**Kick-off: pneumatic slide table with adjustable stroke**

Builders of small assembly machines and test rigs keep asking us for a compact air-driven slide table. It will feed parts, press lightly or carry a gripper. They order from the catalogue and fit it themselves, so it must bolt on, connect and adjust with ordinary hand tools. We plan 2,000 a year of this size.

**Performance**
- Stroke 30 mm. The user can take 0 to 5 mm off at each end and lock the setting.
- Theoretical thrust at 0.5 MPa: 113 N extending, at least 75 N retracting. Steady working load 80 N, extending.
- Payload 2 kg on the table, arriving at the stops at 200 mm/s. With a 200 g tool, 500 mm/s.
- No play that can be felt in the table, and a way to take it up after wear.
- Filtered air, 0.15 to 0.7 MPa, proof 1.05 MPa. Clean indoor use, 5 to 50 °C.

**Size**
- Retracted, at most 120 x 75 x 36 mm (length, width, height) over everything. Mass at most 500 g.
- Slides often stand against a wall, so one long side stays free of hoses and projections.

**Interfaces, fixed by our range**
- Base: two bolts on the centre line, 40 mm apart, M5 from below or M4 from above without dismantling. Two 4 mm dowels, 40 mm apart.
- Table top: four M4 threads at 35 x 28 mm, and two 4 mm dowels 35 mm apart.
- Front face: two M5 threads 39 mm apart.
- Air: M5 fittings. Position sensing: round 4 mm magnetic switches, sold separately.

**Our shop**
We are a pneumatics machine shop. Two assemblers build the whole range by hand, without matching parts to each other. Tools made only for this size must be small and have no moving slides.

Anything that wears at the stops must be replaceable by the customer.

# The design

**What the stops and the guide must take**

At 0.7 MPa the outward thrust is 113 x 0.7/0.5 = 158 N, and it stays on while the table rests on a stop. I take the moving parts as 0.2 kg. The full payload then brings ½ x 2.2 x 0.2² = 0.044 J, and the light tool ½ x 0.4 x 0.5² = 0.050 J. I size the stops for 0.055 J. A pad that yields 0.6 mm in proportion to load peaks at 500 N: ½ x 500 x 0.6 = 150 mJ, which covers 55 mJ of motion and 158 x 0.6 = 95 mJ of thrust. So 500 N loads the brackets, the striker and the guide.

**Design decisions**

1. **Two 12 mm bores side by side.** They give 2 x 113.1 mm² x 0.5 MPa = 113 N. One bore would need 17 mm. With the same walls above and below, that raises the slide from 32 to 37 mm, over the limit, and blocks the centre line where the mounting bolts go. With 6 mm rods the pull is 85 N; 8 mm rods would leave 63 N.

2. **One drilling feeds both bores.** From each M5 port a 2.7 mm drilling runs through the near bore and the web into the far bore, so no plug is needed. The front of each bore is 12.6 mm, wider than the free piston seal at 12.5 mm. The seal therefore passes the front drilling untouched, and a 30 degree cone leads it into the 12 mm bore.

3. **Crossed rollers guide the table.** A plain slide needs running clearance, which the user would feel. A recirculating carriage needs return tracks beside the loaded ones. With 30 mm of stroke the rollers travel only 15 mm, so they need no return path. A 14 x 9 mm rail stands on the body, two 10.4 x 6 mm bars hang in the table, and eight 4 mm rollers run on each side. Three set screws press the far bar inwards to remove play.

4. **The guide is as long as the cages need.** A 37.7 mm cage moves up to 8.2 mm off the rail's middle, so it needs about 54 mm. The rail has 56.5 mm and the bars 57 mm. Stoppers at all ends catch a cage that creeps.

5. **Hardened tool steel for the raceways.** A 500 N blow 34 mm off centre puts about 500 x 34 x 16.1/889/cos 45° = 435 N on the end roller (889 mm² is the sum of the squared distances of the eight loaded rollers). For a payload that stands high I allow 600 N. On 2.8 mm of flank that is about 2.0 GPa, half the usual 4 GPa static limit.

6. **Stroke adjusters outside the cylinders.** Stops inside the head caps could trim only retraction. I use two M8 x 1 bolts, 1 mm per turn, with lock nuts. The rear one meets the table's side wall directly. The front one stands in a bracket on the port side and meets a striker on the table. This leaves the other long side free, at the price of the 34 mm offset. The striker passes above the air ports.

7. **Fixed stops behind the adjusters.** If a user backs the rear adjuster right off, a pad in the end plate meets the body. Pads on the rods back up the front one, but the customer can't change them. If they met the rod covers at just 30 mm, they would take blows whenever the front adjuster takes less than about 0.7 mm off the stroke. So the covers leave them 1 mm more: the adjuster's pad yields 0.6 mm, the bushings give 0.1 mm, and 0.3 mm remains at nominal sizes. A stop ring clipped into a groove near the front bolt's tip meets the bracket at zero, so the bolt can't be backed off further. It pulls off when the bolt has to come out. The pistons never reach the head caps; 2 mm remains when the end plate's pad touches.

8. **The rods float in the end plate.** Two rods and a preloaded guide cannot all be parallel without matching parts. Each rod ends in a flanged bushing in an open slot, with 0.3 mm freedom to each side and 0.2 mm along the stroke.

9. **End plate screws low in the table's walls.** The retraction pad works at height 11.5 and the plate pivots on its top edge at 31.5. Screws at height 25 see 500 x 20/6.5 = 1,540 N between them. Two M3 screws tightened to about 1.2 kN each keep the joint closed.

10. **Bolting down from above.** The 4.2 mm core of each M5 thread passes an M4 bolt. Two 9 mm holes in the table, and one 7.5 mm hole in the rail, let the heads through.

**Making 2,000 a year**

- Body and table: 6063-T6 extrusions, sawn, milled and anodised. The dies give the switch grooves and the table's channel. The bores' thinnest wall under pressure, between front bore and mounting thread, is 1.2 mm; proof pressure loads it to about 1.05 x 12.6/(2 x 1.2) = 5.5 MPa, and the alloy yields at about 170 MPa. The 0.85 mm between each cross drilling and mounting thread sees less.
- End plate, brackets, striker: 6061-T6, milled from flat bar and anodised.
- Rail and bars: O1 steel, milled soft, induction hardened, ground, blackened.
- Rods and bushings in 303 stainless; pistons, magnet holders, rod covers and head caps in 6061-T6; seal supports in brass; adjuster bolts in free-cutting steel: all turned.
- Pads in TPU and roller cages in acetal: plain two-part moulds. The beads on the pads with stems strip off the core. The cages' cups are undercut by 0.25 mm and lean both ways; the moulder has to settle whether they strip too, or their shape must change.
- Bar stoppers: stamped, at 8,000 a year. Rail stoppers: laser-cut.
- Bought: rollers, ring magnets, seals, O-rings, circlips, stop rings, thread inserts, screws, nuts.

**Assembly and service**

1. Fit the head caps and their circlips from the rear.
2. Build each rod with magnet holder, magnet, piston, seal and pad. Push it in from the front, then add cover, support and circlip. Test for leaks.
3. Build the guide in the upturned table: inserts, bars, rail, loaded cages, stoppers. Turn in the set screws, then tighten the far bar.
4. Lower the guide into the body's channel and screw the rail down from below.
5. Press the pad into the end plate and hang the bushings in its slots, then screw the plate to the table and the bushings to the rods.
6. Add striker, brackets, adjusters and nuts, then clip the stop ring onto the front bolt.

Hoses leave on the port side; switch cables run along the grooves on the other. An adjuster's pad comes away with its bolt, at the front once the stop ring is pulled off; the ring goes back on before use. The front pad must be changed before it has worn or set by 0.3 mm, less what tolerances take, or the rod pads touch at full stroke. A pin through the end plate drives out the plate's pad. The rod pads need the cylinders opened.

**Check against the brief**

- Stroke 30 mm, 0 to 5 mm off at each end: met with a 4 mm key and a 12 mm spanner; at 5 mm the bolts still stand at least 3.4 mm out of their nuts.
- Thrust 113 N out, 85 N back: met in theory. 80 N working load: 71% of thrust; seal friction to be tested.
- 2 kg at 200 mm/s and 200 g at 500 mm/s: 0.044 and 0.050 J against 0.055 J; pads to be tested.
- No play, and a way to take it up: provided by the set screws, but after wear the guide must come off the body, as the far bar's own screws are reached only from below; feel to be tested.
- Supply and proof pressure: walls met; leakage to be tested. 5 to 50 °C: to be tested.
- Retracted size 105 x 66 x 32 mm: met. Mass about 410 g by estimate: met, to be weighed.
- One long side free: met.
- Base, table, front and air interfaces: met, with 40 mm below, 35 x 28 and 35 mm on top, 39 mm in front and M5 ports. Bolting from above needs the table within 1 mm of full retraction, so the rear adjuster is set afterwards.
- Switches: the grooves fit; switching to be tested.
- Hand assembly: met, as set screws and floating bushings spare any matching. Simple tools: met but for the cages' mould, which is open.
- Replaceable pads: met for the adjusters and the end plate. The rod pads aren't replaceable by the customer, but with the stop ring on they do no work: 1 - 0.6 - 0.1 = 0.3 mm stays between them and the covers at full stroke. The tolerances from cover to front stop have yet to be added up; if they take more, the covers must be shortened. That the front pad yields no more than 0.6 mm is to be tested.

Weak spots I accept: the guide has no wipers, so it needs a clean place. One need is missed, and I don't accept that: nothing holds the table when air fails, and an upright slide would drop its payload on a hand. Before release, the port whose air carries the load needs a pilot-operated check valve with hand release. Room for it clear of the striker and the side bracket has to be worked out, and the model doesn't have it yet. The gaps at the adjusters and behind the end plate close with full thrust, so the host machine must guard them, and the catalogue has to demand it. Tool screws may enter the table only 4.5 mm before they near the guide bars.

design.py (build123d, millimetres) builds the pieces and their assembly, and ends with product, the parts list, where each made piece names the folder of its shop programs. Its other words: bodies: what moves as one, the first standing still; joins: how the copies of a body hold; joints: a tree, each at 0 in the pose drawn; after: joints that move first; holds_by: the pair that keeps a setting, or hand, or load; stops: copies that meet at the end of a range; couples: gears, screws, belts and cables; order: each copy with the way it comes from, and how far; show: about six seconds of the product at work; stands: false if it is held, hung or bolted down; mounted: what a wall, door or bench holds; comes_out: pulls right out; planet: wheels on a carrier; yearly: how many are made in a year; spec: the ratings, loads, sizes and flows of such a product; drives: what moves each axis; tools: tool points with their payload. Part 1 of 2:

FILE: design.py
"""Twin-bore pneumatic slide table, 12 mm bores, 30 mm stroke, with two stroke adjusters.

x runs along the stroke from the body's rear face, y from the rail's middle away from the ports, z up from the base.
"""
import math
from collections import namedtuple

from build123d import *


# ---- Threads, and the holes for their screws
Thread = namedtuple("Thread", "d pitch")
M2_5, M3, M4, M5, M8 = Thread(2.5, 0.45), Thread(3, 0.5), Thread(4, 0.7), Thread(5, 0.8), Thread(8, 1)
M4_INSERT = Thread(4.91, 0.7)  # STI thread for a DIN 8140 wire insert M4
CLEAR = {M2_5: 2.7, M3: 3.4, M4: 4.5}
COUNTERBORE = {M3: 6, M4: 7.5}
SUNK_HEAD = {M2_5: 4.7, M3: 6.72}  # ISO 7046 and ISO 10642
CAP_SCREW_KEY = {M3: 2.5, M4: 3}
DRILL_POINT = 140
LEAD = 0.3  # chamfer at the mouths of holes and seats, and on the edges of blocks
BURR = 0.2  # chamfer on sawn ends and counterbores
DIE_R = 0.4  # corners of the extrusions

# ---- Stroke
STROKE = 30
EXTENDED = 11.5  # how far the table stands out
TABLE_HOME = 2  # the table's rear face when retracted
TABLE_X = TABLE_HOME + EXTENDED

# ---- Body
BODY_L = 71
HALF_W = 25
BODY_FAR = 21
LEDGE_Z = 18.2
RIB_Z = 20.2
RIB_CHAMFER = 1.2
TROUGH_Y = (10, 11.6, 14, 16.4)  # lips and floor of the troughs under the guide bars' screws
TROUGH_Z = 17.5
TROUGH_R = 1.5
FLUTE_Y, FLUTE_DEPTH, FLUTE_SLOPE, FLUTE_CROWN = (5, 15), 1.9, 0.4, 8  # flutes in the base
SWITCH_Y, SWITCH_Z, SWITCH_D, SWITCH_MOUTH = 18.9, (5, 13), 4.2, 3  # for round 4 mm cylinder switches
BORE = 12
BORE_Y, BORE_Z = (-10, 10), 9
CLOSURE_DEPTH, CLOSURE_PLAY = 5, 0.2  # head caps and rod covers lie against their circlips, clear of their seats, so each clip can enter its groove
MOUTH_D, MOUTH_DEPTH = 13, CLOSURE_DEPTH + CLOSURE_PLAY
SEAL_LEAD_ANGLE = 30  # the cone that leads the seals in and seats the closures
SEAL_LEAD = 0.5 / math.tan(math.radians(SEAL_LEAD_ANGLE))  # its length for each mm of diameter
CLIP_GROOVE_D, CLIP_GROOVE_W, CLIP_EDGE = 13.6, 1.1, 1.2  # groove to DIN 472 13 x 1
CLIP_SEAT = CLIP_EDGE + CLIP_GROOVE_W
PORT_X = (11.3, 51.3)  # M5 x 0.8 air ports, ISO 16030
PORT_DEPTHS = (5.5, 7)  # thread, drill
PASSAGE_D, PASSAGE_DEPTH = 2.7, 29.3  # from the port through the near bore into the far one
COVER_BORE = 12.6  # wider than the free piston seal, which so goes in without touching the front passage's edges
COVER_BORE_DEPTH = BODY_L - PORT_X[1] + PASSAGE_D / 2 + 0.5
MOUNT_X = (16, 56)  # under the table's access holes
MOUNT_THREAD = 10
PIN_D, PIN_SLOT_L, PIN_DEPTH = 4, 5, 3  # for 4 mm dowels, ISO 8734
BASE_PIN_Y = -20
REAR_SCREWS = [(y, z) for y in (0, -20.5) for z in (4.8, 13.8)]
REAR_DEPTHS = (8.1, 9.2)
SEAT_DEPTH, SEAT_PLAY = 1, 0.1  # seats of the side bracket and the striker
SIDE_DEPTHS = (6.2, 7.3)

# ---- Table
TABLE_L = 71
TOP_Z = 32
TOP_CHAMFER = 2
RELIEF_Y, RELIEF_DEPTH = 10, 0.3
SKIRT_Z, SKIRT_Y = 19.6, 21.9
SKIRT_CHAMFER = 1  # on the far skirt only
STEP_Z, STEP_Y = 21.2, 21.3
POCKET_Y, CEILING_Z = 18.5, 27
PRELOAD_ROOM = 0.8  # behind the far guide bar
POCKET_FAR = POCKET_Y + PRELOAD_ROOM
VAULT_Y, VAULT_Z = (8, 8.9), 27.9  # clears the rail
WORK_X, WORK_Y = (28, 63), 14  # threads for the workpiece, whose screws may enter 4.5; the dowel slot and hole lie between them
ACCESS_D = 9
ACCESS_X = [x - TABLE_HOME for x in MOUNT_X]
BAR_SCREW_X, BAR_SCREW_Y = (17, 47), 14.3
PRELOAD_X, SET_SCREW_L = (15, 35, 55), 6
PLATE_SCREWS = [(side * (POCKET_FAR + HALF_W) / 2, 25) for side in (-1, 1)]  # low in the side walls, where the thrust can't pry the joint open
PLATE_DEPTHS = (8.5, 10)
INSERT_L, INSERT_SUNK, INSERT_LEAD = 4, 0.4, 0.1

# ---- Crossed-roller guide
GUIDE_Z = 24
ROLLER_D, ROLLER_L, ROLLER_EDGE = 4, 3.8, 0.3
ROLLER_PITCH, ROLLERS = 4.6, 8
VEE = ROLLER_D / math.sqrt(2)  # from a roller's middle to the root of a 90 degree groove
ROOT_W, ROOT_DEPTH = 0.6, 2.9  # relief slot in the root, from the roller's middle
VEE_LEAD, VEE_LEAD_AT = 0.3, 0.5  # a cone just beyond each end flares the groove and leads the rollers in
GUIDE_GAP = 1.1  # between rail and bars
RAIL_W, RAIL_H, RAIL_L, RAIL_REAR = 14, 9, 56.5, 21.8  # its stopper's screw stays behind the end plate's face when the plate bumper gives
RAIL_X = RAIL_REAR + RAIL_L / 2
ROLLER_Y = (RAIL_W + GUIDE_GAP) / 2
RAIL_PLAY = 0.06  # in the body's channel
RAIL_SCREW_X, RAIL_HEAD_DEPTH = (35, 64), 4.4
RAIL_ACCESS_D = COUNTERBORE[M4]  # takes the head of an M4 mounting bolt
BAR_L, BAR_H, BAR_REAR = 57, 6, 6
BAR_X = BAR_REAR + BAR_L / 2  # its middle, on the table
BAR_FACE = ROLLER_Y + GUIDE_GAP / 2
BAR_HEAD_DEPTH = 2.6
STOPPER_T, STOPPER_H, STOPPER_R = 1.5, 5.8, 1
STOPPER_Y = 12.5
BAR_STOPPER_W = 10.2
RAIL_STOPPER_W = 13.6
STOPPER_DEPTHS = (5.3, 6.2)
STOPPER_SCREW_RIM = 0.4  # of an ISO 7046 head, above its cone
CAGE_T, CAGE_H = 0.8, 7
CAGE_LIP, CUP_PLAY = 0.15, 0.2  # a roller snaps past a lip on each side and then turns free in its cups
CAGE_WINDOW, CAGE_WINDOW_R = (ROLLER_D - 2 * CAGE_LIP, 5.4), 0.2
SPACER_SIDE, SPACER_TIP = 3.4, 0.5
SPACER_T = ROLLER_PITCH - CAGE_WINDOW[0]
CAGE_L = ROLLERS * ROLLER_PITCH + SPACER_T
CAGE_X = (RAIL_X + TABLE_X + BAR_X) / 2  # always halfway between the middles of rail and bars
POCKETS = [((k - (ROLLERS - 1) / 2) * ROLLER_PITCH, 45 * (-1) ** k) for k in range(ROLLERS)]  # place along the cage, lean about x
ROLLER_PLACES = [((CAGE_X + x, side * ROLLER_Y, GUIDE_Z), -lean) for side in (-1, 1) for x, lean in POCKETS]

# ---- End plate
PLATE_T = 8
PLATE_Z = (4.5, 31.7)
PLATE_X = TABLE_X + TABLE_L
WINDOW_W, WINDOW_Z, WINDOW_R = 16, (17.3, 28), 2.2  # the rail enters it
FORK_W, FORK_RECESS_W, FORK_WEB, FORK_LEAD = 6.6, 9.6, 5.5, 0.5  # U-slots for the floating bushings
FACE_THREADS = [(y, 16) for y in (-19.5, 19.5)]
PLATE_HEAD_DEPTH = 3.4  # notches for the screws' heads, open to the sides
PILOT_T, PILOT_W, PILOT_H, PILOT_R = 1.5, 6, 5, 1  # two pilots locate the plate in the corners of the table's pocket
PILOT_Y = ((PILOT_W + SEAT_PLAY) / 2 - POCKET_Y, POCKET_FAR - (PILOT_W + SEAT_PLAY) / 2)
PLATE_BUMPER_D, PLATE_BUMPER_HOLE, PLATE_BUMPER_Z = 8, 7, 11.5  # it meets the body on the web between the bores
KNOCK_OUT_D = 2.5  # a pin drives the worn bumper out

# ---- Cylinders
ROD_D, ROD_PLAY = 6, 0.04
ROD_L, ROD_SPIGOT, ROD_THREAD = 49, 10.6, 6.3  # the retracted piston stays 2 from its head cap
ROD_NECK_D, ROD_NECK_L = 3, 1.6  # thread relief
ROD_DEPTHS = (8.5, 10)
ROD_TIP_LEAD = 0.5
ROD_FLATS, ROD_FLAT_L = 5, 3.8  # a 5 mm spanner holds the rod here, outside the seal's travel
ROD_SHANK = ROD_SPIGOT - ROD_THREAD - ROD_NECK_L  # plain part of the spigot, under the magnet holder
PISTON_D, PISTON_L = 11.85, 6.5
PISTON_GROOVE_D, PISTON_GROOVE_W, PISTON_GROOVE_AT = 8, 1.85, 3.3
HOLDER_D, HOLDER_L = 11, 4.5
MAGNET_OD, MAGNET_ID, MAGNET_T, MAGNET_PLAY = 10, 7, 3, 0.2
HOLDER_HUB, HOLDER_BORE = MAGNET_ID - MAGNET_PLAY, 4.1
HOLDER_FLANGE = HOLDER_L - MAGNET_T - MAGNET_PLAY
ROD_BUMPER_D, ROD_BUMPER_ID, ROD_BUMPER_T = 9, 5.6, 2
PLUG_PLAY = 0.08  # head caps and rod covers
FLANGE_D = 12.9  # rod covers and seal supports
CAP_FLANGE_D = 12.6  # clear of the rear mouth, so that only the bore centres a head cap
Ring = namedtuple("Ring", "bore cord groove_d groove_w")
CAP_RING, COVER_RING = Ring(9.5, 1.5, 9.6, 2), Ring(11, 1, 11, 1.3)  # O-rings, squeezed by a fifth
RING_GROOVE_AT = 1.2
CAP_L, CAP_RECESS_D, CAP_RECESS = 7.6, 6, 3
SUPPORT_T, SUPPORT_BORE = 2, 6.2
ROD_SEAL_OD, ROD_SEAL_H, ROD_SEAL_ROOM, ROD_SEAL_LIP = 9, 2.5, 2.8, 0.15
PISTON_SEAL_W, PISTON_SEAL_SQUEEZE = 1.5, 0.3
BUSH_D, BUSH_NECK_D, BUSH_FLANGE, BUSH_FLOAT = 9, 6, 2.2, 0.2
BUSH_PILOT = 0.8  # the rod's end sits in this recess
BUSH_NECK = FORK_WEB + BUSH_FLOAT
BUSH_COLLAR = 1.8
BUSH_L = BUSH_COLLAR + BUSH_NECK + BUSH_FLANGE
BUSH_X = PLATE_X - BUSH_FLOAT / 2 - BUSH_COLLAR
ROD_X = BUSH_X + BUSH_PILOT - ROD_L  # the rod's shoulder
ROD_BUMPER_ROOM = 1  # left at the end of the stroke, where the front adjuster's bumper gives 0.6 and the floating bushing 0.1
COVER_X = ROD_X + ROD_BUMPER_T + STROKE - EXTENDED + ROD_BUMPER_ROOM
COVER_L = BODY_L - CLIP_SEAT - SUPPORT_T - COVER_X
CLIP_T, CLIP_B, CLIP_TAPER, CLIP_GAP = 1, 2.1, 0.4, 3.6  # inverted ring: closed to pass the mouth, it leaves 8.6 clear round the rod
CLIP_LUG_W, CLIP_HOLE = 2.2, 1

# ---- Stroke adjusters
BOLT_L, BOLT_END_D = 23.5, 6.6
BOLT_END = (M8.d - BOLT_END_D) / 2
BOLT_ALLOWANCE = 0.08  # its thread is cut to ISO 965 class 6e, with room for the nickel and the brackets' anodising
BOLT_KEY, BOLT_SOCKET, BOLT_SOCKET_LEAD = 4.05, 4, 0.4  # for a 4 mm key, ISO 2936
BOLT_PILOT_D, BOLT_PILOT = 4.1, 5  # room for the broach and its chips
BUMPER_D, BUMPER_T, BUMPER_R = 6, 2, 0.6
BUMPER_HOLE, BUMPER_STEM_L, BUMPER_GRIP = 3, 3, 0.1  # the stem fills its hole and stands on the flat floor, so the whole head is backed
BEAD, BEAD_W = 0.25, 1.1  # the stem's foot catches in a groove at that floor
BUMPER_VENT = 0.15  # a flat on the stem lets the air out
NUT_AF, NUT_T = 12, 3
ADJUST = 5  # what each adjuster can take off the stroke
REAR_SET, FRONT_SET = 3, 0.5  # what they take off as set
REAR_T, REAR_HEAD_DEPTH = 8, 5
REAR_Y, REAR_Z = (-28, 5), (0.3, 18.3, 31)
REAR_ARM_W, REAR_CHAMFER, REAR_CORNER = 13, 2.4, 2.2
REAR_BOLT = (REAR_Y[0] + REAR_ARM_W / 2, 24.2)
SIDE_X, SIDE_T = 64.3, 9.5
SIDE_OUT, SIDE_Z = -41, (0.5, 31)
SIDE_STEP_Y, SIDE_STEP_Z, SIDE_STEP_R = -26.5, 17.8, 1.6  # clears the table
SIDE_SCREW_Z, SIDE_HEAD_DEPTH = (5, 15), 4.1
SIDE_BOLT = (-34, 23.6)
STRIKER_X, STRIKER_Z = 13.75, 24.3  # its middle, on the table; this leaves room for the stop ring
STRIKER_L, STRIKER_H, STRIKER_T = 18.5, 10, 13
STRIKER_PITCH, STRIKER_HEAD_DEPTH = 8.5, 4
SEAT_Y = SEAT_DEPTH - HALF_W
REAR_TIP_X = TABLE_HOME + REAR_SET
FRONT_TIP_X = TABLE_HOME + STRIKER_X + STRIKER_L / 2 + STROKE - FRONT_SET
SIDE_FACE = SIDE_X + SIDE_T / 2
REAR_IN, FRONT_IN = REAR_TIP_X - BUMPER_T + REAR_T, SIDE_FACE - FRONT_TIP_X - BUMPER_T  # how far each bolt is screwed in
STOP_RING_D, STOP_RING_MOUTH, STOP_RING_T = 12.3, 5.26, 0.7  # DIN 6799, size 6
STOP_GROOVE_D, STOP_GROOVE_W = 6, 0.74
STOP_LAND = SIDE_X - SIDE_T / 2 - STOP_RING_T - (FRONT_TIP_X + FRONT_SET + BUMPER_T)  # from the bolt's tip to the ring, which meets the side bracket when the adjuster takes nothing off

# ---- Rotations that turn +z to each side
UP, DOWN, FRONT, REAR, NEAR, FAR = (0, 0, 0), (180, 0, 0), (0, 90, 0), (0, -90, 0), (90, 0, 0), (-90, 0, 0)
ON_BASE = (Align.CENTER, Align.CENTER, Align.MIN)


def facing(side, points):
    return [Location(p, side) for p in points]


def outline(corners):
    """A face through corners (u, v), or (u, v, radius) where they are rounded."""
    with BuildSketch() as face:
        with BuildLine():
            Polyline([c[:2] for c in corners], close=True)
        make_face()
        for u, v, radius in (c for c in corners if len(c) == 3):
            fillet(face.vertices().sort_by_distance((u, v, 0))[0], radius)
    return face.sketch


def turned(profile):
    """A solid of revolution about z through (diameter, z)."""
    with BuildPart() as solid:
        with BuildSketch(Plane.XZ):
            add(outline([(d / 2, *rest) for d, *rest in profile]))
        revolve(axis=Axis.Z)
    return solid.part


def point(d):
    """Length of a drill's point."""
    return d / 2 / math.tan(math.radians(DRILL_POINT / 2))


def tap_drill(thread):
    return round(20 * (thread.d - thread.pitch)) / 20


def hole(*steps, lead=LEAD, pointed=False, exit_lead=0):
    """The room of a hole from z = 0 down, through steps (diameter, depth)."""
    mouth, (last, end) = steps[0][0], steps[-1]
    profile = [(0, 0), (mouth + 2 * lead, 0), (mouth, -lead)]
    for (d, depth), (smaller, _) in zip(steps, steps[1:]):
        profile += [(d, -depth), (smaller, -depth)]
    profile += [(last, exit_lead - end), (last + 2 * exit_lead, -end)] if exit_lead else [(last, -end)]
    return turned(profile + [(0, -end - point(last) * pointed)])


def blind_thread(thread, depths, lead=LEAD):
    return hole((thread.d, depths[0]), (tap_drill(thread), depths[1]), lead=lead, pointed=True)


def counterbore(thread, head, through):
    return hole((COUNTERBORE[thread], head), (CLEAR[thread], through), lead=BURR)


def dowel_slot():
    with BuildPart() as slot:
        with BuildSketch():
            SlotOverall(PIN_SLOT_L, PIN_D)
        extrude(amount=-PIN_DEPTH)
        with BuildSketch():
            SlotOverall(PIN_SLOT_L + 2 * BURR, PIN_D + 2 * BURR)
        extrude(amount=-BURR, taper=45)
    return slot.part


def seat(width):
    """Section of a shallow upright seat in the port side, about x = 0, with a lead-in on both walls."""
    half = (width + SEAT_PLAY) / 2
    side = [(half + LEAD, -HALF_W), (half, LEAD - HALF_W), (half, SEAT_Y)]
    return outline(side + [(-x, y) for x, y in reversed(side)])


def end_edges(part, axis):
    """The outer edges of the two end faces along an axis."""
    faces = part.faces().filter_by(axis).sort_by(axis)
    return faces[0].outer_wire().edges() + faces[-1].outer_wire().edges()


def broken(corners):
    """The outline with its square outside corners chamfered; corners run anticlockwise."""
    result = []
    for a, b, c in zip(corners[-1:] + corners, corners, corners[1:] + corners[:1]):
        back, on = (Vector(*b[:2]) - Vector(*a[:2])).normalized(), (Vector(*c[:2]) - Vector(*b[:2])).normalized()
        square = len(b) == 2 and back.cross(on).Z > 0.99
        result += [tuple(Vector(*b) + way * LEAD)[:2] for way in (-back, on)] if square else [b]
    return result


# ---- Fixed link
def body_section(stock=0):
    """The extrusion in (y, z); stock is left on the base and in the rail's channel."""
    channel = (RAIL_W + RAIL_PLAY) / 2 - stock
    top = [(BODY_FAR, RIB_Z - RIB_CHAMFER, DIE_R), (BODY_FAR - RIB_CHAMFER, RIB_Z, DIE_R),
           (TROUGH_Y[3], RIB_Z, TROUGH_R), (TROUGH_Y[2], TROUGH_Z, TROUGH_R), (TROUGH_Y[1], TROUGH_Z, TROUGH_R), (TROUGH_Y[0], RIB_Z, DIE_R),
           (channel + LEAD, RIB_Z), (channel, RIB_Z - LEAD), (channel, LEDGE_Z + stock)]
    with BuildSketch() as section:
        add(outline([(-HALF_W, -stock), (BODY_FAR, -stock), *top, *[(-y, *rest) for y, *rest in reversed(top)][:-1],
                     (-BODY_FAR, RIB_Z - RIB_CHAMFER), (-BODY_FAR, LEDGE_Z), (-HALF_W, LEDGE_Z, DIE_R)]))
        with BuildSketch(mode=Mode.PRIVATE) as flute:
            add(outline([(FLUTE_Y[0], -stock), (FLUTE_Y[1], -stock), (FLUTE_Y[1] - FLUTE_SLOPE, FLUTE_DEPTH), (FLUTE_Y[0] + FLUTE_SLOPE, FLUTE_DEPTH)]))
            with Locations((BORE_Y[1], BORE_Z)):
                Circle(FLUTE_CROWN, mode=Mode.SUBTRACT)
        with Locations((0, 0), (BORE_Y[0] - BORE_Y[1], 0)):
            add(flute.sketch, mode=Mode.SUBTRACT)
        with Locations(*[(SWITCH_Y, z) for z in SWITCH_Z]):
            Circle(SWITCH_D / 2, mode=Mode.SUBTRACT)
            Rectangle(SWITCH_D, SWITCH_MOUTH, align=(Align.MIN, Align.CENTER), mode=Mode.SUBTRACT)
    return section.sketch


def cylinder_bore():
    """The reamed bore, with a seat cone and a circlip groove in each mouth. Its front is bored wider to behind the cross passage."""
    def cone(wide, narrow, depth):
        return [(wide, depth), (narrow, depth + (wide - narrow) * SEAL_LEAD)]
    mouth = [(MOUTH_D + 2 * LEAD, 0), (MOUTH_D, LEAD), (MOUTH_D, CLIP_EDGE), (CLIP_GROOVE_D, CLIP_EDGE), (CLIP_GROOVE_D, CLIP_SEAT), (MOUTH_D, CLIP_SEAT)]
    rear = mouth + cone(MOUTH_D, BORE, MOUTH_DEPTH)
    front = mouth + cone(MOUTH_D, COVER_BORE, MOUTH_DEPTH) + cone(COVER_BORE, BORE, COVER_BORE_DEPTH)
    return turned([(0, 0), *rear, *[(d, BODY_L - z) for d, z in reversed(front)], (0, BODY_L)])


def make_body():
    with BuildPart() as body:
        with BuildSketch(Plane.YZ):
            add(body_section())
        extrude(amount=BODY_L)
        chamfer(end_edges(body, Axis.X), BURR)
        with Locations(*facing(FRONT, [(0, y, BORE_Z) for y in BORE_Y])):
            add(cylinder_bore(), mode=Mode.SUBTRACT)
        with Locations(*facing(NEAR, [(x, -HALF_W, BORE_Z) for x in PORT_X])):  # ports and cross passages
            add(blind_thread(M5, PORT_DEPTHS), mode=Mode.SUBTRACT)
            add(hole((PASSAGE_D, PASSAGE_DEPTH), pointed=True), mode=Mode.SUBTRACT)
        with BuildSketch():  # seat of the side bracket
            with Locations((SIDE_X, 0)):
                add(seat(SIDE_T))
        extrude(amount=RIB_Z, mode=Mode.SUBTRACT)
        with Locations(*facing(NEAR, [(SIDE_X, SEAT_Y, z) for z in SIDE_SCREW_Z])):
            add(blind_thread(M4, SIDE_DEPTHS), mode=Mode.SUBTRACT)
        with Locations(*facing(REAR, [(0, y, z) for y, z in REAR_SCREWS])):
            add(blind_thread(M4, REAR_DEPTHS), mode=Mode.SUBTRACT)
        with Locations(*facing(DOWN, [(x, 0, 0) for x in MOUNT_X])):  # M5 from below, or M4 bolts from above
            add(hole((M5.d, MOUNT_THREAD), (tap_drill(M5), LEDGE_Z), exit_lead=LEAD), mode=Mode.SUBTRACT)
        with Locations(*facing(DOWN, [(x, 0, 0) for x in RAIL_SCREW_X])):
            add(counterbore(M4, RAIL_HEAD_DEPTH, LEDGE_Z), mode=Mode.SUBTRACT)
        with Locations(Location((MOUNT_X[0], BASE_PIN_Y, 0), DOWN)):
            add(dowel_slot(), mode=Mode.SUBTRACT)
        with Locations(Location((MOUNT_X[1], BASE_PIN_Y, 0), DOWN)):
            add(hole((PIN_D, PIN_DEPTH), lead=BURR), mode=Mode.SUBTRACT)
    return body.part


def raceway():
    """Section of both 90 degree grooves round one row of rollers, with their relief slots."""
    with BuildSketch() as section:
        Rectangle(ROLLER_D, ROLLER_D, rotation=45)
        Rectangle(2 * ROOT_DEPTH, ROOT_W)
    return section.sketch


def groove_lead():
    """The flare at the end of a groove, from the rollers' line towards its root at +z."""
    return turned([(0, 0), (2 * (VEE + VEE_LEAD), 0), (0, VEE + VEE_LEAD)])


def make_rail():
    with BuildPart() as rail:
        with BuildSketch(Plane.YZ):
            with Locations((0, LEDGE_Z + RAIL_H / 2)):
                Rectangle(RAIL_W, RAIL_H)
            chamfer(vertices(), LEAD)
            with Locations((-ROLLER_Y, GUIDE_Z), (ROLLER_Y, GUIDE_Z)):
                add(raceway(), mode=Mode.SUBTRACT)
        extrude(amount=RAIL_L / 2, both=True)
        with Locations(*[Location((x, y, GUIDE_Z), way) for x in (-RAIL_L / 2 - VEE_LEAD_AT, RAIL_L / 2 + VEE_LEAD_AT) for y, way in ((-ROLLER_Y, FAR), (ROLLER_Y, NEAR))]):
            add(groove_lead(), mode=Mode.SUBTRACT)
        with Locations((MOUNT_X[1] - RAIL_X, 0, LEDGE_Z + RAIL_H)):
            add(hole((RAIL_ACCESS_D, RAIL_H), exit_lead=LEAD), mode=Mode.SUBTRACT)
        with Locations(*[(x - RAIL_X, 0, LEDGE_Z + RAIL_H) for x in RAIL_SCREW_X]):
            add(hole((M4.d, RAIL_H), exit_lead=LEAD), mode=Mode.SUBTRACT)
        with Locations(Location((-RAIL_L / 2, 0, GUIDE_Z), REAR), Location((RAIL_L / 2, 0, GUIDE_Z), FRONT)):
            add(blind_thread(M2_5, STOPPER_DEPTHS), mode=Mode.SUBTRACT)
    return rail.part


def stopper(width):
    with BuildPart() as plate:
        with BuildSketch():
            RectangleRounded(width, STOPPER_H, STOPPER_R)
        extrude(amount=STOPPER_T)
        with Locations((0, 0, STOPPER_T)):
            CounterSinkHole(CLEAR[M2_5] / 2, SUNK_HEAD[M2_5] / 2, counter_sink_angle=90)
    return plate.part


def make_rail_stopper():
    return stopper(RAIL_STOPPER_W)


def plug_profile(bore, ring, length, flange_d, flange):
    """Outside of a head cap or rod cover, from its inner face: O-ring groove, seat cone and flange."""
    d, cone = bore - PLUG_PLAY, length - flange
    return [(d - 2 * LEAD, 0), (d, LEAD), (d, RING_GROOVE_AT), (ring.groove_d, RING_GROOVE_AT),
            (ring.groove_d, RING_GROOVE_AT + ring.groove_w), (d, RING_GROOVE_AT + ring.groove_w),
            (d, cone - (MOUTH_D - d) * SEAL_LEAD), (flange_d, cone - (MOUTH_D - flange_d) * SEAL_LEAD),
            (flange_d, length - BURR), (flange_d - 2 * BURR, length)]


CAP_PROFILE = plug_profile(BORE, CAP_RING, CAP_L, CAP_FLANGE_D, CLOSURE_DEPTH - CLIP_SEAT)
COVER_PROFILE = plug_profile(COVER_BORE, COVER_RING, COVER_L, FLANGE_D, CLOSURE_DEPTH - CLIP_SEAT - SUPPORT_T)


def make_head_cap():
    with BuildPart() as cap:
        add(turned([(0, 0), *CAP_PROFILE, (0, CAP_L)]))
        with Locations((0, 0, CAP_L)):
            add(hole((CAP_RECESS_D, CAP_RECESS), pointed=True), mode=Mode.SUBTRACT)
    return cap.part


def make_rod_cover():
    with BuildPart() as cover:
        add(turned([(0, 0), *COVER_PROFILE, (0, COVER_L)]))
        with Locations((0, 0, COVER_L)):
            add(hole((ROD_SEAL_OD, ROD_SEAL_ROOM), (ROD_D, COVER_L), exit_lead=LEAD), mode=Mode.SUBTRACT)
    return cover.part


def disc(d, length, edge):
    with BuildPart() as blank:
        Cylinder(d / 2, length, align=ON_BASE)
        chamfer(blank.edges().filter_by(GeomType.CIRCLE), edge)
    return blank.part


def make_seal_support():
    with BuildPart() as support:
        add(disc(FLANGE_D, SUPPORT_T, BURR))
        with Locations((0, 0, SUPPORT_T)):
            add(hole((SUPPORT_BORE, SUPPORT_T), lead=BURR, exit_lead=BURR), mode=Mode.SUBTRACT)
    return support.part


REAR_OUTLINE = broken([(REAR_Y[0], REAR_Z[0]), (REAR_Y[1], REAR_Z[0]), (REAR_Y[1], REAR_Z[1]), (REAR_Y[0] + REAR_ARM_W, REAR_Z[1], REAR_CORNER),
                       (REAR_Y[0] + REAR_ARM_W, REAR_Z[2] - REAR_CHAMFER), (REAR_Y[0] + REAR_ARM_W - REAR_CHAMFER, REAR_Z[2]),
                       (REAR_Y[0] + REAR_CHAMFER, REAR_Z[2]), (REAR_Y[0], REAR_Z[2] - REAR_CHAMFER)])


def make_rear_bracket():
    with BuildPart() as bracket:
        with BuildSketch(Plane.YZ):
            add(outline(REAR_OUTLINE))
        extrude(amount=-REAR_T)
        chamfer(end_edges(bracket, Axis.X), BURR)
        with Locations(*facing(REAR, [(-REAR_T, y, z) for y, z in REAR_SCREWS])):
            add(counterbore(M4, REAR_HEAD_DEPTH, REAR_T), mode=Mode.SUBTRACT)
        with Locations(Location((-REAR_T, *REAR_BOLT), REAR)):
            add(hole((M8.d, REAR_T), exit_lead=LEAD), mode=Mode.SUBTRACT)
    return bracket.part


SIDE_OUTLINE = broken([(SIDE_OUT, SIDE_Z[0]), (SEAT_Y, SIDE_Z[0]), (SEAT_Y, SIDE_STEP_Z), (SIDE_STEP_Y, SIDE_STEP_Z, SIDE_STEP_R),
                       (SIDE_STEP_Y, SIDE_Z[1]), (SIDE_OUT, SIDE_Z[1])])


def make_side_bracket():
    with BuildPart() as bracket:
        with BuildSketch(Plane.YZ):
            add(outline(SIDE_OUTLINE))
        extrude(amount=SIDE_T / 2, both=True)
        chamfer(end_edges(bracket, Axis.X), LEAD)
        with Locations(*facing(NEAR, [(0, SIDE_OUT, z) for z in SIDE_SCREW_Z])):
            add(counterbore(M4, SIDE_HEAD_DEPTH, SEAT_Y - SIDE_OUT), mode=Mode.SUBTRACT)
        with Locations(Location((SIDE_T / 2, *SIDE_BOLT), FRONT)):
            add(hole((M8.d, SIDE_T), exit_lead=LEAD), mode=Mode.SUBTRACT)
    return bracket.part


def bumper_seat(d):
    """A flat-bottomed hole from z = 0 down, with a groove at its floor."""
    return hole((d, BUMPER_STEM_L - BEAD_W), (d + 2 * BEAD, BUMPER_STEM_L))


def make_adjuster_bolt():
    """From its socket at z = 0 to the face that carries the bumper."""
    with BuildPart() as bolt:
        add(disc(M8.d, BOLT_L, BOLT_END))
        with BuildSketch(Plane.XY.offset(BOLT_L - STOP_LAND - STOP_GROOVE_W)):  # for the stop ring; only the front bolt carries one
            Circle(M8.d / 2)
            Circle(STOP_GROOVE_D / 2, mode=Mode.SUBTRACT)
        extrude(amount=STOP_GROOVE_W, mode=Mode.SUBTRACT)
        with Locations(Location((0, 0, 0), DOWN)):
            add(hole((BOLT_PILOT_D, BOLT_PILOT), lead=BOLT_SOCKET_LEAD, pointed=True), mode=Mode.SUBTRACT)
        with BuildSketch():
            RegularPolygon(BOLT_KEY / 2, 6, major_radius=False)
        extrude(amount=BOLT_SOCKET, mode=Mode.SUBTRACT)
        with Locations((0, 0, BOLT_L)):
            add(bumper_seat(BUMPER_HOLE), mode=Mode.SUBTRACT)
    return bolt.part


def stop_bumper(d, hole_d):
    """Its head stands on z = 0; its stem points down, fills the hole's chamfer and ends in a bead."""
    stem, bead, shoulder = hole_d + BUMPER_GRIP, hole_d + 2 * BEAD, BEAD_W - BUMPER_STEM_L
    with BuildPart() as bumper:
        add(turned([(0, -BUMPER_STEM_L), (hole_d, -BUMPER_STEM_L), (bead, shoulder - BEAD_W / 2), (bead, shoulder), (stem, shoulder),
                    (stem, BUMPER_GRIP / 2 - LEAD), (hole_d + 2 * LEAD, 0), (d, 0), (d, BUMPER_T, BUMPER_R), (0, BUMPER_T)]))
        with Locations((0, hole_d / 2 - BUMPER_VENT, 0)):
            Box(d, d, BUMPER_STEM_L, align=(Align.CENTER, Align.MIN, Align.MAX), mode=Mode.SUBTRACT)
    return bumper.part


def make_bumper():
    return stop_bumper(BUMPER_D, BUMPER_HOLE)


# ---- Moving link
def table_section(stock=0):
    """The extrusion in (y, z); stock is left on the top lands and in the guide bars' seats."""
    def half(side, pocket, skirt):
        corners = [(VAULT_Y[0], VAULT_Z, DIE_R), (VAULT_Y[1] + stock, CEILING_Z - stock), (pocket - stock, CEILING_Z - stock), (pocket - stock, STEP_Z),
                   (STEP_Y, STEP_Z, DIE_R), (SKIRT_Y, SKIRT_Z, DIE_R), *skirt, (HALF_W, TOP_Z - TOP_CHAMFER, DIE_R),
                   (HALF_W - TOP_CHAMFER - stock, TOP_Z + stock), (RELIEF_Y + RELIEF_DEPTH + stock, TOP_Z + stock), (RELIEF_Y, TOP_Z - RELIEF_DEPTH)]
        return [(side * y, *rest) for y, *rest in corners]
    far = half(1, POCKET_FAR, [(HALF_W - SKIRT_CHAMFER, SKIRT_Z, DIE_R), (HALF_W, SKIRT_Z + SKIRT_CHAMFER, DIE_R)])
    return outline(far + half(-1, POCKET_Y, [(HALF_W, SKIRT_Z, DIE_R)])[::-1])


WORK_THREADS = [(x, y) for x in WORK_X for y in (-WORK_Y, WORK_Y)]
BAR_SCREWS = [(x, y) for x in BAR_SCREW_X for y in (-BAR_SCREW_Y, BAR_SCREW_Y)]
STRIKER_SCREW_X = (STRIKER_X - STRIKER_PITCH / 2, STRIKER_X + STRIKER_PITCH / 2)


def make_table():
    with BuildPart() as table:
        with BuildSketch(Plane.YZ):
            add(table_section())
        extrude(amount=TABLE_L)
        chamfer(end_edges(table, Axis.X), BURR)
        with Locations(*[(x, 0, TOP_Z - RELIEF_DEPTH) for x in ACCESS_X]):
            add(hole((ACCESS_D, TOP_Z - VAULT_Z), lead=BURR), mode=Mode.SUBTRACT)
        with Locations((WORK_X[0], 0, TOP_Z - RELIEF_DEPTH)):
            add(dowel_slot(), mode=Mode.SUBTRACT)
        with Locations((WORK_X[1], 0, TOP_Z - RELIEF_DEPTH)):
            add(hole((PIN_D, PIN_DEPTH), lead=BURR), mode=Mode.SUBTRACT)
        with Locations(*[(x, y, TOP_Z) for x, y in WORK_THREADS]):
            add(hole((M4_INSERT.d, TOP_Z - CEILING_Z), lead=INSERT_LEAD), mode=Mode.SUBTRACT)
        with Locations(*[(x, y, TOP_Z) for x, y in BAR_SCREWS]):
            add(hole((M3.d, TOP_Z - CEILING_Z), lead=BURR, exit_lead=LEAD), mode=Mode.SUBTRACT)
        with BuildSketch():  # seat of the striker
            with Locations((STRIKER_X, 0)):
                add(seat(STRIKER_L))
        extrude(amount=TOP_Z, mode=Mode.SUBTRACT)
        with Locations(*facing(NEAR, [(x, SEAT_Y, STRIKER_Z) for x in STRIKER_SCREW_X])):
            add(hole((M4.d, -SEAT_Y - POCKET_Y)), mode=Mode.SUBTRACT)
        with Locations(*facing(FAR, [(x, HALF_W, GUIDE_Z) for x in PRELOAD_X])):
            add(hole((M3.d, HALF_W - POCKET_Y)), mode=Mode.SUBTRACT)
        with Locations(*facing(FRONT, [(TABLE_L, y, z) for y, z in PLATE_SCREWS])):
            add(blind_thread(M3, PLATE_DEPTHS), mode=Mode.SUBTRACT)
    return table.part


def make_far_guide_bar():
    """The bar that the preload screws press."""
    with BuildPart() as bar:
        with BuildSketch(Plane.YZ):
            with Locations(((BAR_FACE + POCKET_Y) / 2, GUIDE_Z)):
                Rectangle(POCKET_Y - BAR_FACE, BAR_H)
            chamfer(vertices(), LEAD)
            with Locations((ROLLER_Y, GUIDE_Z)):
                add(raceway(), mode=Mode.SUBTRACT)
        extrude(amount=BAR_L / 2, both=True)
        with Locations(*facing(FAR, [(x, ROLLER_Y, GUIDE_Z) for x in (-BAR_L / 2 - VEE_LEAD_AT, BAR_L / 2 + VEE_LEAD_AT)])):
            add(groove_lead(), mode=Mode.SUBTRACT)
        with Locations(*facing(DOWN, [(x - BAR_X, BAR_SCREW_Y, CEILING_Z - BAR_H) for x in BAR_SCREW_X])):
            add(counterbore(M3, BAR_HEAD_DEPTH, BAR_H), mode=Mode.SUBTRACT)
        with Locations(Location((-BAR_L / 2, STOPPER_Y, GUIDE_Z), REAR), Location((BAR_L / 2, STOPPER_Y, GUIDE_Z), FRONT)):
            add(blind_thread(M2_5, STOPPER_DEPTHS), mode=Mode.SUBTRACT)
    return bar.part


def make_guide_bar():
    """The near bar, which lies against the table's wall. It goes in turned end for end."""
    far = make_far_guide_bar()
    with BuildPart() as bar:
        mirror(far, about=Plane.YZ)
    return bar.part


def make_bar_stopper():
    return stopper(BAR_STOPPER_W)


def make_roller_cage():
    """A strip along x, lying flat. Each window is narrower than its roller, which sits in two cups that hold it at its lean."""
    reach = SPACER_SIDE / math.sqrt(2)
    with BuildPart() as cage:
        Box(CAGE_L, CAGE_H, CAGE_T)
        with BuildSketch(Plane.YZ):
            Rectangle(SPACER_SIDE, SPACER_SIDE, rotation=45)
            Rectangle(2 * reach, 2 * reach - SPACER_TIP, mode=Mode.INTERSECT)
        extrude(amount=CAGE_L / 2, both=True)
        with BuildSketch():
            with GridLocations(ROLLER_PITCH, 0, ROLLERS, 1):
                RectangleRounded(*CAGE_WINDOW, CAGE_WINDOW_R)
        extrude(amount=reach, both=True, mode=Mode.SUBTRACT)
        with Locations(*[Location((x, 0, 0), (lean, 0, 0)) for x, lean in POCKETS]):
            Cylinder((ROLLER_D + CUP_PLAY) / 2, SPACER_SIDE, mode=Mode.SUBTRACT)
    return cage.part


def plate_section(fork=0):
    """The end plate in (y, z), with U-slots of that width from its lower edge round the rods."""
    top = HALF_W - TOP_CHAMFER + TOP_Z - PLATE_Z[1]
    with BuildSketch() as section:
        add(outline([(-HALF_W, PLATE_Z[0]), (HALF_W, PLATE_Z[0]), (HALF_W, TOP_Z - TOP_CHAMFER), (top, PLATE_Z[1]), (-top, PLATE_Z[1]), (-HALF_W, TOP_Z - TOP_CHAMFER)]))
        if fork:
            with Locations(*[(y, BORE_Z) for y in BORE_Y]):
                Circle(fork / 2, mode=Mode.SUBTRACT)
                Rectangle(fork, BORE_Z, align=(Align.CENTER, Align.MAX), mode=Mode.SUBTRACT)
        chamfer(section.vertices().group_by(Axis.Y)[0], FORK_LEAD)
    return section.sketch


def plate_window():
    with BuildSketch() as window:
        with Locations((0, sum(WINDOW_Z) / 2)):
            RectangleRounded(WINDOW_W, WINDOW_Z[1] - WINDOW_Z[0], WINDOW_R)
    return window.sketch


def head_notches():
    with BuildSketch() as notches:
        with Locations(*[(y + math.copysign(COUNTERBORE[M3] / 2, y), z) for y, z in PLATE_SCREWS]):
            SlotCenterToCenter(COUNTERBORE[M3], COUNTERBORE[M3])
    return notches.sketch


def plate_pilots():
    with BuildSketch() as pilots:
        with Locations(*[(y, CEILING_Z - PILOT_H / 2) for y in PILOT_Y]):
            RectangleRounded(PILOT_W, PILOT_H, PILOT_R)
    return pilots.sketch


def make_end_plate():
    with BuildPart() as plate:
        with BuildSketch(Plane.YZ):
            add(plate_section(FORK_W))
        extrude(amount=FORK_WEB)
        with BuildSketch(Plane.YZ.offset(FORK_WEB)):
            add(plate_section(FORK_RECESS_W))
        extrude(amount=PLATE_T - FORK_WEB)
        with BuildSketch(Plane.YZ):
            add(plate_window())
        extrude(amount=PLATE_T, mode=Mode.SUBTRACT)
        with BuildSketch(Plane.YZ.offset(PLATE_T)):
            add(head_notches())
        extrude(amount=-PLATE_HEAD_DEPTH, mode=Mode.SUBTRACT)
        levels = plate.edges().filter_by(Plane.YZ).group_by(Axis.X)
        chamfer(levels[0] + levels[-1], BURR)
        with BuildSketch(Plane.YZ):
            add(plate_pilots())
        extrude(amount=-PILOT_T)
        chamfer(plate.edges().group_by(Axis.X)[0], LEAD)
        with Locations(*facing(FRONT, [(PLATE_T, y, z) for y, z in PLATE_SCREWS])):
            Hole(CLEAR[M3] / 2)
        with Locations(*facing(FRONT, [(PLATE_T, y, z) for y, z in FACE_THREADS])):
            add(hole((M5.d, PLATE_T), exit_lead=LEAD), mode=Mode.SUBTRACT)
        with Locations(Location((0, 0, PLATE_BUMPER_Z), REAR)):
            add(bumper_seat(PLATE_BUMPER_HOLE), mode=Mode.SUBTRACT)
        with Locations(Location((PLATE_T, 0, PLATE_BUMPER_Z), FRONT)):
            add(hole((KNOCK_OUT_D, PLATE_T)), mode=Mode.SUBTRACT)
    return plate.part


def make_plate_bumper():
    return stop_bumper(PLATE_BUMPER_D, PLATE_BUMPER_HOLE)


STRIKER_OUTLINE = broken([(x * STRIKER_L / 2, y * STRIKER_H / 2) for x, y in ((-1, -1), (1, -1), (1, 1), (-1, 1))])


def make_striker():
    """It stands on its seat at z = 0."""
    with BuildPart() as striker:
        with BuildSketch():
            add(outline(STRIKER_OUTLINE))
        extrude(amount=STRIKER_T)
        chamfer(end_edges(striker, Axis.Z), LEAD)
        with Locations(*[(x - STRIKER_X, 0, STRIKER_T) for x in STRIKER_SCREW_X]):
            add(counterbore(M4, STRIKER_HEAD_DEPTH, STRIKER_T), mode=Mode.SUBTRACT)
    return striker.part


def make_rod():
    """Its shoulder is at z = 0; the spigot for the piston points down."""
    d = ROD_D - ROD_PLAY
    ramp = (ROD_D - ROD_FLATS) / 2 / math.tan(math.radians(SEAL_LEAD_ANGLE))
    with BuildPart() as rod:
        add(turned([(0, -ROD_SPIGOT), (M4.d - 2 * ROD_TIP_LEAD, -ROD_SPIGOT), (M4.d, ROD_TIP_LEAD - ROD_SPIGOT), (M4.d, ROD_THREAD - ROD_SPIGOT),
                    (ROD_NECK_D, ROD_THREAD - ROD_SPIGOT), (ROD_NECK_D, -ROD_SHANK), (M4.d, -ROD_SHANK), (M4.d, 0), (d, 0),
                    (d, ROD_L - ROD_TIP_LEAD), (d - 2 * LEAD, ROD_L), (0, ROD_L)]))
        with Locations((0, 0, ROD_L)):
            add(blind_thread(M3, ROD_DEPTHS), mode=Mode.SUBTRACT)
        with BuildSketch(Plane.YZ):  # spanner flats, ramped so that the rod seal passes them
            add(outline([(ROD_FLATS / 2, ROD_L), (ROD_FLATS / 2, ROD_L - ROD_FLAT_L), (ROD_D / 2, ROD_L - ROD_FLAT_L - ramp), (ROD_D / 2, ROD_L)]))
            mirror(about=Plane.YZ)
        extrude(amount=ROD_D / 2, both=True, mode=Mode.SUBTRACT)
    return rod.part


def make_piston():
    with BuildPart() as piston:
        add(disc(PISTON_D, PISTON_L, LEAD))
        with BuildSketch(Plane.XY.offset(PISTON_GROOVE_AT)):
            Circle(PISTON_D / 2)
            Circle(PISTON_GROOVE_D / 2, mode=Mode.SUBTRACT)
        extrude(amount=PISTON_GROOVE_W, mode=Mode.SUBTRACT)
        with Locations((0, 0, PISTON_L)):
            add(hole((M4.d, PISTON_L), exit_lead=LEAD), mode=Mode.SUBTRACT)
    return piston.part


HOLDER_PROFILE = [(HOLDER_D - 2 * BURR, 0), (HOLDER_D, BURR), (HOLDER_D, HOLDER_FLANGE - BURR), (HOLDER_D - 2 * BURR, HOLDER_FLANGE),
                  (HOLDER_HUB, HOLDER_FLANGE), (HOLDER_HUB, HOLDER_L - LEAD), (HOLDER_HUB - 2 * LEAD, HOLDER_L)]


def make_magnet_holder():
    """Its flange stands on the rod's shoulder at z = 0; the piston clamps the hub and leaves the magnet free."""
    with BuildPart() as holder:
        add(turned([(0, 0), *HOLDER_PROFILE, (0, HOLDER_L)]))
        with Locations((0, 0, HOLDER_L)):
            add(hole((HOLDER_BORE, HOLDER_L), lead=BURR, exit_lead=LEAD), mode=Mode.SUBTRACT)
    return holder.part


def make_rod_bumper():
    with BuildPart() as bumper:
        add(disc(ROD_BUMPER_D, ROD_BUMPER_T, LEAD))
        with Locations((0, 0, ROD_BUMPER_T)):
            add(hole((ROD_BUMPER_ID, ROD_BUMPER_T), exit_lead=LEAD), mode=Mode.SUBTRACT)
    return bumper.part


BUSH_PROFILE = [(BUSH_D - 2 * LEAD, 0), (BUSH_D, LEAD), (BUSH_D, BUSH_COLLAR), (BUSH_NECK_D, BUSH_COLLAR), (BUSH_NECK_D, BUSH_COLLAR + BUSH_NECK),
                (BUSH_D, BUSH_COLLAR + BUSH_NECK), (BUSH_D, BUSH_L - LEAD), (BUSH_D - 2 * LEAD, BUSH_L)]


def make_floating_bushing():
    with BuildPart() as bushing:
        add(turned([(0, 0), *BUSH_PROFILE, (0, BUSH_L)]))
        with Locations((0, 0, BUSH_L)):
            CounterSinkHole(CLEAR[M3] / 2, SUNK_HEAD[M3] / 2, counter_sink_angle=90)
        with Locations(Location((0, 0, 0), DOWN)):
            add(hole((ROD_D, BUSH_PILOT)), mode=Mode.SUBTRACT)
    return bushing.part


# ---- Bought parts
def hex_socket(key, depth):
    with BuildPart() as socket:
        with BuildSketch():
            RegularPolygon(key / 2, 6, major_radius=False)
        extrude(amount=-depth)
    return socket.part


def make_cap_screw(thread, length):
    """ISO 4762."""
    d, head, tip = thread.d, 1.5 * thread.d + 1, 0.12 * thread.d
    with BuildPart() as screw:
        add(turned([(0, -length), (d - 2 * tip, -length), (d, tip - length), (d, 0), (head, 0), (head, d, 0.1 * d), (0, d)]))
        with Locations((0, 0, d)):
            add(hex_socket(CAP_SCREW_KEY[thread], 0.55 * d), mode=Mode.SUBTRACT)
    return screw.part


def sunk_screw(thread, length, rim=0):
    d, head, tip = thread.d, SUNK_HEAD[thread], 0.1 * thread.d
    edge = [(head, -rim), (head, 0)] if rim else [(head, 0)]
    return turned([(0, -length), (d - 2 * tip, -length), (d, tip - length), (d, (d - head) / 2 - rim), *edge, (0, 0)])


def make_bushing_screw():
    """ISO 10642 M3 x 16."""
    with BuildPart() as screw:
        add(sunk_screw(M3, 16))
        add(hex_socket(2, 1.3), mode=Mode.SUBTRACT)
    return screw.part


def make_stopper_screw():
    """ISO 7046 M2.5 x 6, cross recess H1."""
    with BuildPart() as screw:
        add(sunk_screw(M2_5, 6, STOPPER_SCREW_RIM))
        for plane in (Plane.XZ, Plane.YZ):
            with BuildSketch(plane):
                add(outline([(-1.4, 0), (-0.5, -1.4), (0.5, -1.4), (1.4, 0)]))
            extrude(amount=0.3, both=True, mode=Mode.SUBTRACT)
    return screw.part


def make_set_screw():
    """ISO 4026 M3 x 6."""
    with BuildPart() as screw:
        add(turned([(0, -SET_SCREW_L), (2.3, -SET_SCREW_L), (M3.d, 0.35 - SET_SCREW_L), (M3.d, 0), (0, 0)]))
        add(hex_socket(1.5, 2), mode=Mode.SUBTRACT)
    return screw.part


def make_lock_nut():
    corner = NUT_AF / math.cos(math.radians(30))
    bevel = (corner - NUT_AF) / 2 * math.tan(math.radians(30))
    with BuildPart() as nut:
        add(turned([(0, 0), (NUT_AF - 0.2, 0), (corner + 0.2, bevel + 0.1), (corner + 0.2, NUT_T - bevel - 0.1), (NUT_AF - 0.2, NUT_T), (0, NUT_T)]))
        with BuildSketch():
            RegularPolygon(NUT_AF / 2, 6, major_radius=False)
        extrude(amount=NUT_T, mode=Mode.INTERSECT)
        with Locations((0, 0, NUT_T)):
            add(hole((M8.d, NUT_T), exit_lead=LEAD), mode=Mode.SUBTRACT)
    return nut.part


def make_thread_insert():
    with BuildPart() as insert:
        with BuildSketch():
            Circle(M4_INSERT.d / 2)
            Circle(M4.d / 2, mode=Mode.SUBTRACT)
        extrude(amount=-INSERT_L)
    return insert.part


def make_roller():
    with BuildPart() as roller:
        Cylinder(ROLLER_D / 2, ROLLER_L)
        fillet(roller.edges().filter_by(GeomType.CIRCLE), ROLLER_EDGE)
    return roller.part


def make_magnet():
    with BuildPart() as magnet:
        with BuildSketch():
            Circle(MAGNET_OD / 2)
            Circle(MAGNET_ID / 2, mode=Mode.SUBTRACT)
        extrude(amount=MAGNET_T)
        fillet(magnet.edges().filter_by(GeomType.CIRCLE), BURR)
    return magnet.part


def make_o_ring(size):
    with BuildPart() as ring:
        Torus((size.bore + size.cord) / 2, size.cord / 2)
    return ring.part


def make_piston_seal():
    """A slim double-acting seal with a round crown inside and outside, drawn free."""
    depth = (BORE - PISTON_GROOVE_D) / 2 + PISTON_SEAL_SQUEEZE
    with BuildPart() as seal:
        with BuildSketch(Plane.XZ):
            with Locations(((PISTON_GROOVE_D + depth - 0.1) / 2, 0)):
                SlotOverall(depth, PISTON_SEAL_W)
        revolve(axis=Axis.Z)
    return seal.part


def make_rod_seal():
    """A U-cup, drawn free: its heel is at z = 0, its lips open towards the pressure."""
    inner, outer, middle, h, lip = ROD_D, ROD_SEAL_OD, (ROD_D + ROD_SEAL_OD) / 2, ROD_SEAL_H, 2 * ROD_SEAL_LIP
    return turned([(inner + 0.1, 0), (outer - 0.1, 0), (outer - 0.1, 0.4 * h), (outer + lip, 0.85 * h), (outer - 0.2, h), (middle + 0.7, h),
                   (middle, 0.5 * h, 0.1), (middle - 0.7, h), (inner + 0.2, h), (inner - lip, 0.85 * h), (inner + 0.1, 0.4 * h)])


def make_circlip():
    """An inverted ring, as it sits: its inner edge is a plain circle, and its back and both lugs reach out into the groove."""
    outer = CLIP_GROOVE_D / 2
    reach, across = outer - CLIP_B / 2, (CLIP_GAP + CLIP_LUG_W) / 2
    below = (Align.CENTER, Align.MAX)
    with BuildPart() as ring:
        with BuildSketch():
            Circle(outer)
            Rectangle(CLIP_GAP + 2 * CLIP_LUG_W, outer, align=below, mode=Mode.INTERSECT)
            with Locations((0, CLIP_TAPER)):
                Circle(outer - CLIP_TAPER)  # the ring thins towards its lugs
            Circle(outer - CLIP_B, mode=Mode.SUBTRACT)
            Rectangle(CLIP_GAP, outer, align=below, mode=Mode.SUBTRACT)
            with Locations(*[(side * across, -math.sqrt(reach ** 2 - across ** 2)) for side in (-1, 1)]):
                Circle(CLIP_HOLE / 2, mode=Mode.SUBTRACT)
        extrude(amount=CLIP_T)
    return ring.part


def make_stop_ring():
    """A retaining washer, drawn plain, as it sits. It opens towards +y."""
    with BuildPart() as ring:
        with BuildSketch():
            Circle(STOP_RING_D / 2)
            Circle(STOP_GROOVE_D / 2, mode=Mode.SUBTRACT)
            Rectangle(STOP_RING_MOUTH, STOP_RING_D, align=(Align.CENTER, Align.MIN), mode=Mode.SUBTRACT)
        extrude(amount=STOP_RING_T)
    return ring.part


def in_bores(x, side, piece):
    """One copy on the axis of each bore, the near one first."""
    return [Location((x, y, BORE_Z), side) * piece for y in BORE_Y]


def placed(side, points, piece, spin=0):
    return [place * Rot(Z=spin) * piece for place in facing(side, points)]

if __name__ == "__main__":
    circlip, bumper, bolt, nut = make_circlip(), make_bumper(), make_adjuster_bolt(), make_lock_nut()
    cage, roller = make_roller_cage(), make_roller()
    bar_stopper, rail_stopper, stopper_screw = make_bar_stopper(), make_rail_stopper(), make_stopper_screw()
    sides = (-1, 1)
    bars_x = TABLE_X + BAR_X
    bar_ends = [Location((bars_x + end * BAR_L / 2, side * STOPPER_Y, GUIDE_Z), way) * Rot(Z=90) for end, way in zip(sides, (REAR, FRONT)) for side in sides]
    rail_ends = [Location((RAIL_X + end * RAIL_L / 2, 0, GUIDE_Z), way) * Rot(Z=90) for end, way in zip(sides, (REAR, FRONT))]
    piston_x = ROD_X - HOLDER_L - PISTON_L

    assembly = Compound(children=[
        Location((0, 0, 0)) * make_body(),  # Body-1
        *in_bores(CLIP_SEAT + CAP_L, REAR, make_head_cap()),  # Head cap
        *in_bores(COVER_X, FRONT, make_rod_cover()),  # Rod cover
        *in_bores(CLIP_SEAT + CAP_L - RING_GROOVE_AT - CAP_RING.groove_w / 2, FRONT, make_o_ring(CAP_RING)),  # O-ring
        *in_bores(COVER_X + RING_GROOVE_AT + COVER_RING.groove_w / 2, FRONT, make_o_ring(COVER_RING)),  # Cover O-ring
        *in_bores(COVER_X + COVER_L, REAR, make_rod_seal()),  # Rod seal
        *in_bores(COVER_X + COVER_L, FRONT, make_seal_support()),  # Seal support
        *in_bores(CLIP_SEAT, REAR, circlip),  # Circlip
        *in_bores(BODY_L - CLIP_SEAT, FRONT, circlip),  # Circlip
        Location((RAIL_X, 0, 0)) * make_rail(),  # Rail-1
        *placed(DOWN, [(x, 0, RAIL_HEAD_DEPTH) for x in RAIL_SCREW_X], make_cap_screw(M4, 20)),  # Rail screw
        *[place * rail_stopper for place in rail_ends],  # Rail stopper
        *[place * Pos(Z=STOPPER_T + STOPPER_SCREW_RIM) * stopper_screw for place in bar_ends + rail_ends],  # Stopper screw
        Location((0, 0, 0)) * make_rear_bracket(),  # Rear bracket-1
        *placed(REAR, [(REAR_HEAD_DEPTH - REAR_T, y, z) for y, z in REAR_SCREWS], make_cap_screw(M4, 10)),  # Rear screw
        Location((SIDE_X, 0, 0)) * make_side_bracket(),  # Side bracket-1
        *placed(NEAR, [(SIDE_X, SIDE_OUT + SIDE_HEAD_DEPTH, z) for z in SIDE_SCREW_Z], make_cap_screw(M4, 18), 10),  # Side screw
        Location((REAR_TIP_X - BUMPER_T - BOLT_L, *REAR_BOLT), FRONT) * bolt,  # Adjuster bolt-1
        Location((FRONT_TIP_X + BUMPER_T + BOLT_L, *SIDE_BOLT), REAR) * bolt,  # Adjuster bolt-2
        Location((REAR_TIP_X - BUMPER_T, *REAR_BOLT), FRONT) * bumper,  # Bumper-1
        Location((FRONT_TIP_X + BUMPER_T, *SIDE_BOLT), REAR) * bumper,  # Bumper-2
        Location((FRONT_TIP_X + BUMPER_T + STOP_LAND, *SIDE_BOLT), FRONT) * make_stop_ring(),  # Stop ring-1
        Location((-REAR_T, *REAR_BOLT), REAR) * Rot(Z=-37) * nut,  # Lock nut-1
        Location((SIDE_FACE, *SIDE_BOLT), FRONT) * nut,  # Lock nut-2
        Location((TABLE_X, 0, 0)) * make_table(),  # Table-1
        *placed(UP, [(TABLE_X + x, y, TOP_Z - INSERT_SUNK) for x, y in WORK_THREADS], make_thread_insert()),  # Thread insert
        Location((bars_x, 0, 0), (0, 0, 180)) * make_guide_bar(),  # Guide bar-1
        Location((bars_x, 0, 0)) * make_far_guide_bar(),  # Far guide bar-1
        *placed(DOWN, [(TABLE_X + x, y, CEILING_Z - BAR_H + BAR_HEAD_DEPTH) for x, y in BAR_SCREWS], make_cap_screw(M3, 8)),  # Bar screw
        *[place * bar_stopper for place in bar_ends],  # Bar stopper
        *placed(FAR, [(TABLE_X + x, POCKET_Y + SET_SCREW_L, GUIDE_Z) for x in PRELOAD_X], make_set_screw()),  # Preload screw
        *placed(NEAR, [(CAGE_X, side * ROLLER_Y, GUIDE_Z) for side in sides], cage),  # Roller cage
        *[Location(at, (lean, 0, 0)) * roller for at, lean in ROLLER_PLACES],  # Roller
        Location((TABLE_X + STRIKER_X, SEAT_Y, STRIKER_Z), NEAR) * make_striker(),  # Striker-1
        *placed(NEAR, [(TABLE_X + x, SEAT_Y - STRIKER_T + STRIKER_HEAD_DEPTH, STRIKER_Z) for x in STRIKER_SCREW_X], make_cap_screw(M4, 14), 10),  # Striker screw
        Location((PLATE_X, 0, 0)) * make_end_plate(),  # End plate-1
        *placed(FRONT, [(PLATE_X + PLATE_T - PLATE_HEAD_DEPTH, y, z) for y, z in PLATE_SCREWS], make_cap_screw(M3, 12)),  # Plate screw
        Location((PLATE_X, 0, PLATE_BUMPER_Z), REAR) * make_plate_bumper(),  # Plate bumper-1
        *in_bores(BUSH_X, FRONT, make_floating_bushing()),  # Floating bushing
        *in_bores(BUSH_X + BUSH_L, FRONT, make_bushing_screw()),  # Bushing screw
        *in_bores(ROD_X, FRONT, make_rod()),  # Rod
        *in_bores(ROD_X, FRONT, make_rod_bumper()),  # Rod bumper
        *in_bores(ROD_X, REAR, make_magnet_holder()),  # Magnet holder
        *in_bores(ROD_X - HOLDER_L + MAGNET_PLAY, FRONT, make_magnet()),  # Magnet
        *in_bores(piston_x, FRONT, make_piston()),  # Piston
        *in_bores(piston_x + PISTON_GROOVE_AT + PISTON_GROOVE_W / 2, FRONT, make_piston_seal()),  # Piston seal
    ])


def copies(name, *numbers):
    return [f"{name}-{n}" for n in numbers]


def pair(*names):
    return [copy for name in names for copy in copies(name, 1, 2)]


def made(name, material, finish, **more):
    return {name: {"folder": name.lower().replace(" ", "_"), "material": material, "finish": finish, **more}}


def threaded(male, thread, start, end):
    return {"male": male, "d": thread.d, "pitch": thread.pitch, "from": list(start), "to": list(end)}


def roller_axis(n):
    """The axis of roller n, pointing so that it turns forward as the table extends."""
    (_, y, _), lean = ROLLER_PLACES[n - 1]
    way = -math.copysign(1, y)
    return [0, -way * math.sin(math.radians(lean)), way * math.cos(math.radians(lean))]


def put(names, way, travel):
    return {"put": names, "from": way, "travel": travel}


AHEAD, BEHIND, ABOVE, BELOW, PORT_SIDE, FAR_SIDE = [1, 0, 0], [-1, 0, 0], [0, 0, 1], [0, 0, -1], [0, -1, 0], [0, 1, 0]
ANODISED, NICKEL, STAINLESS = "natural anodised aluminium", "nickel", "stainless steel"
TURN = 360 / M8.pitch  # degrees of an adjuster for each mm
IMPACT = 500  # N on a stop: the full thrust and 0.055 J, taken up by one bumper
BARS = ["Guide bar-1", "Far guide bar-1"]
ROWS = {"near cage": range(1, ROLLERS + 1), "far cage": range(ROLLERS + 1, 2 * ROLLERS + 1)}

product = {
    "name": "Pneumatic slide table 12 x 30 with two stroke adjusters",
    "yearly": 2000,  # of this bore and stroke
    "pieces": {
        **made("Body", "aluminium 6063-T6", ANODISED),
        **made("Table", "aluminium 6063-T6", ANODISED),
        **made("End plate", "aluminium 6061-T6", ANODISED),
        **made("Rear bracket", "aluminium 6061-T6", ANODISED, threads=[threaded(False, M8, (-REAR_T, *REAR_BOLT), (0, *REAR_BOLT))]),
        **made("Side bracket", "aluminium 6061-T6", ANODISED, threads=[threaded(False, M8, (-SIDE_T / 2, *SIDE_BOLT), (SIDE_T / 2, *SIDE_BOLT))]),
        **made("Striker", "aluminium 6061-T6", ANODISED),
        **made("Rail", "tool steel O1", "blackened steel"),
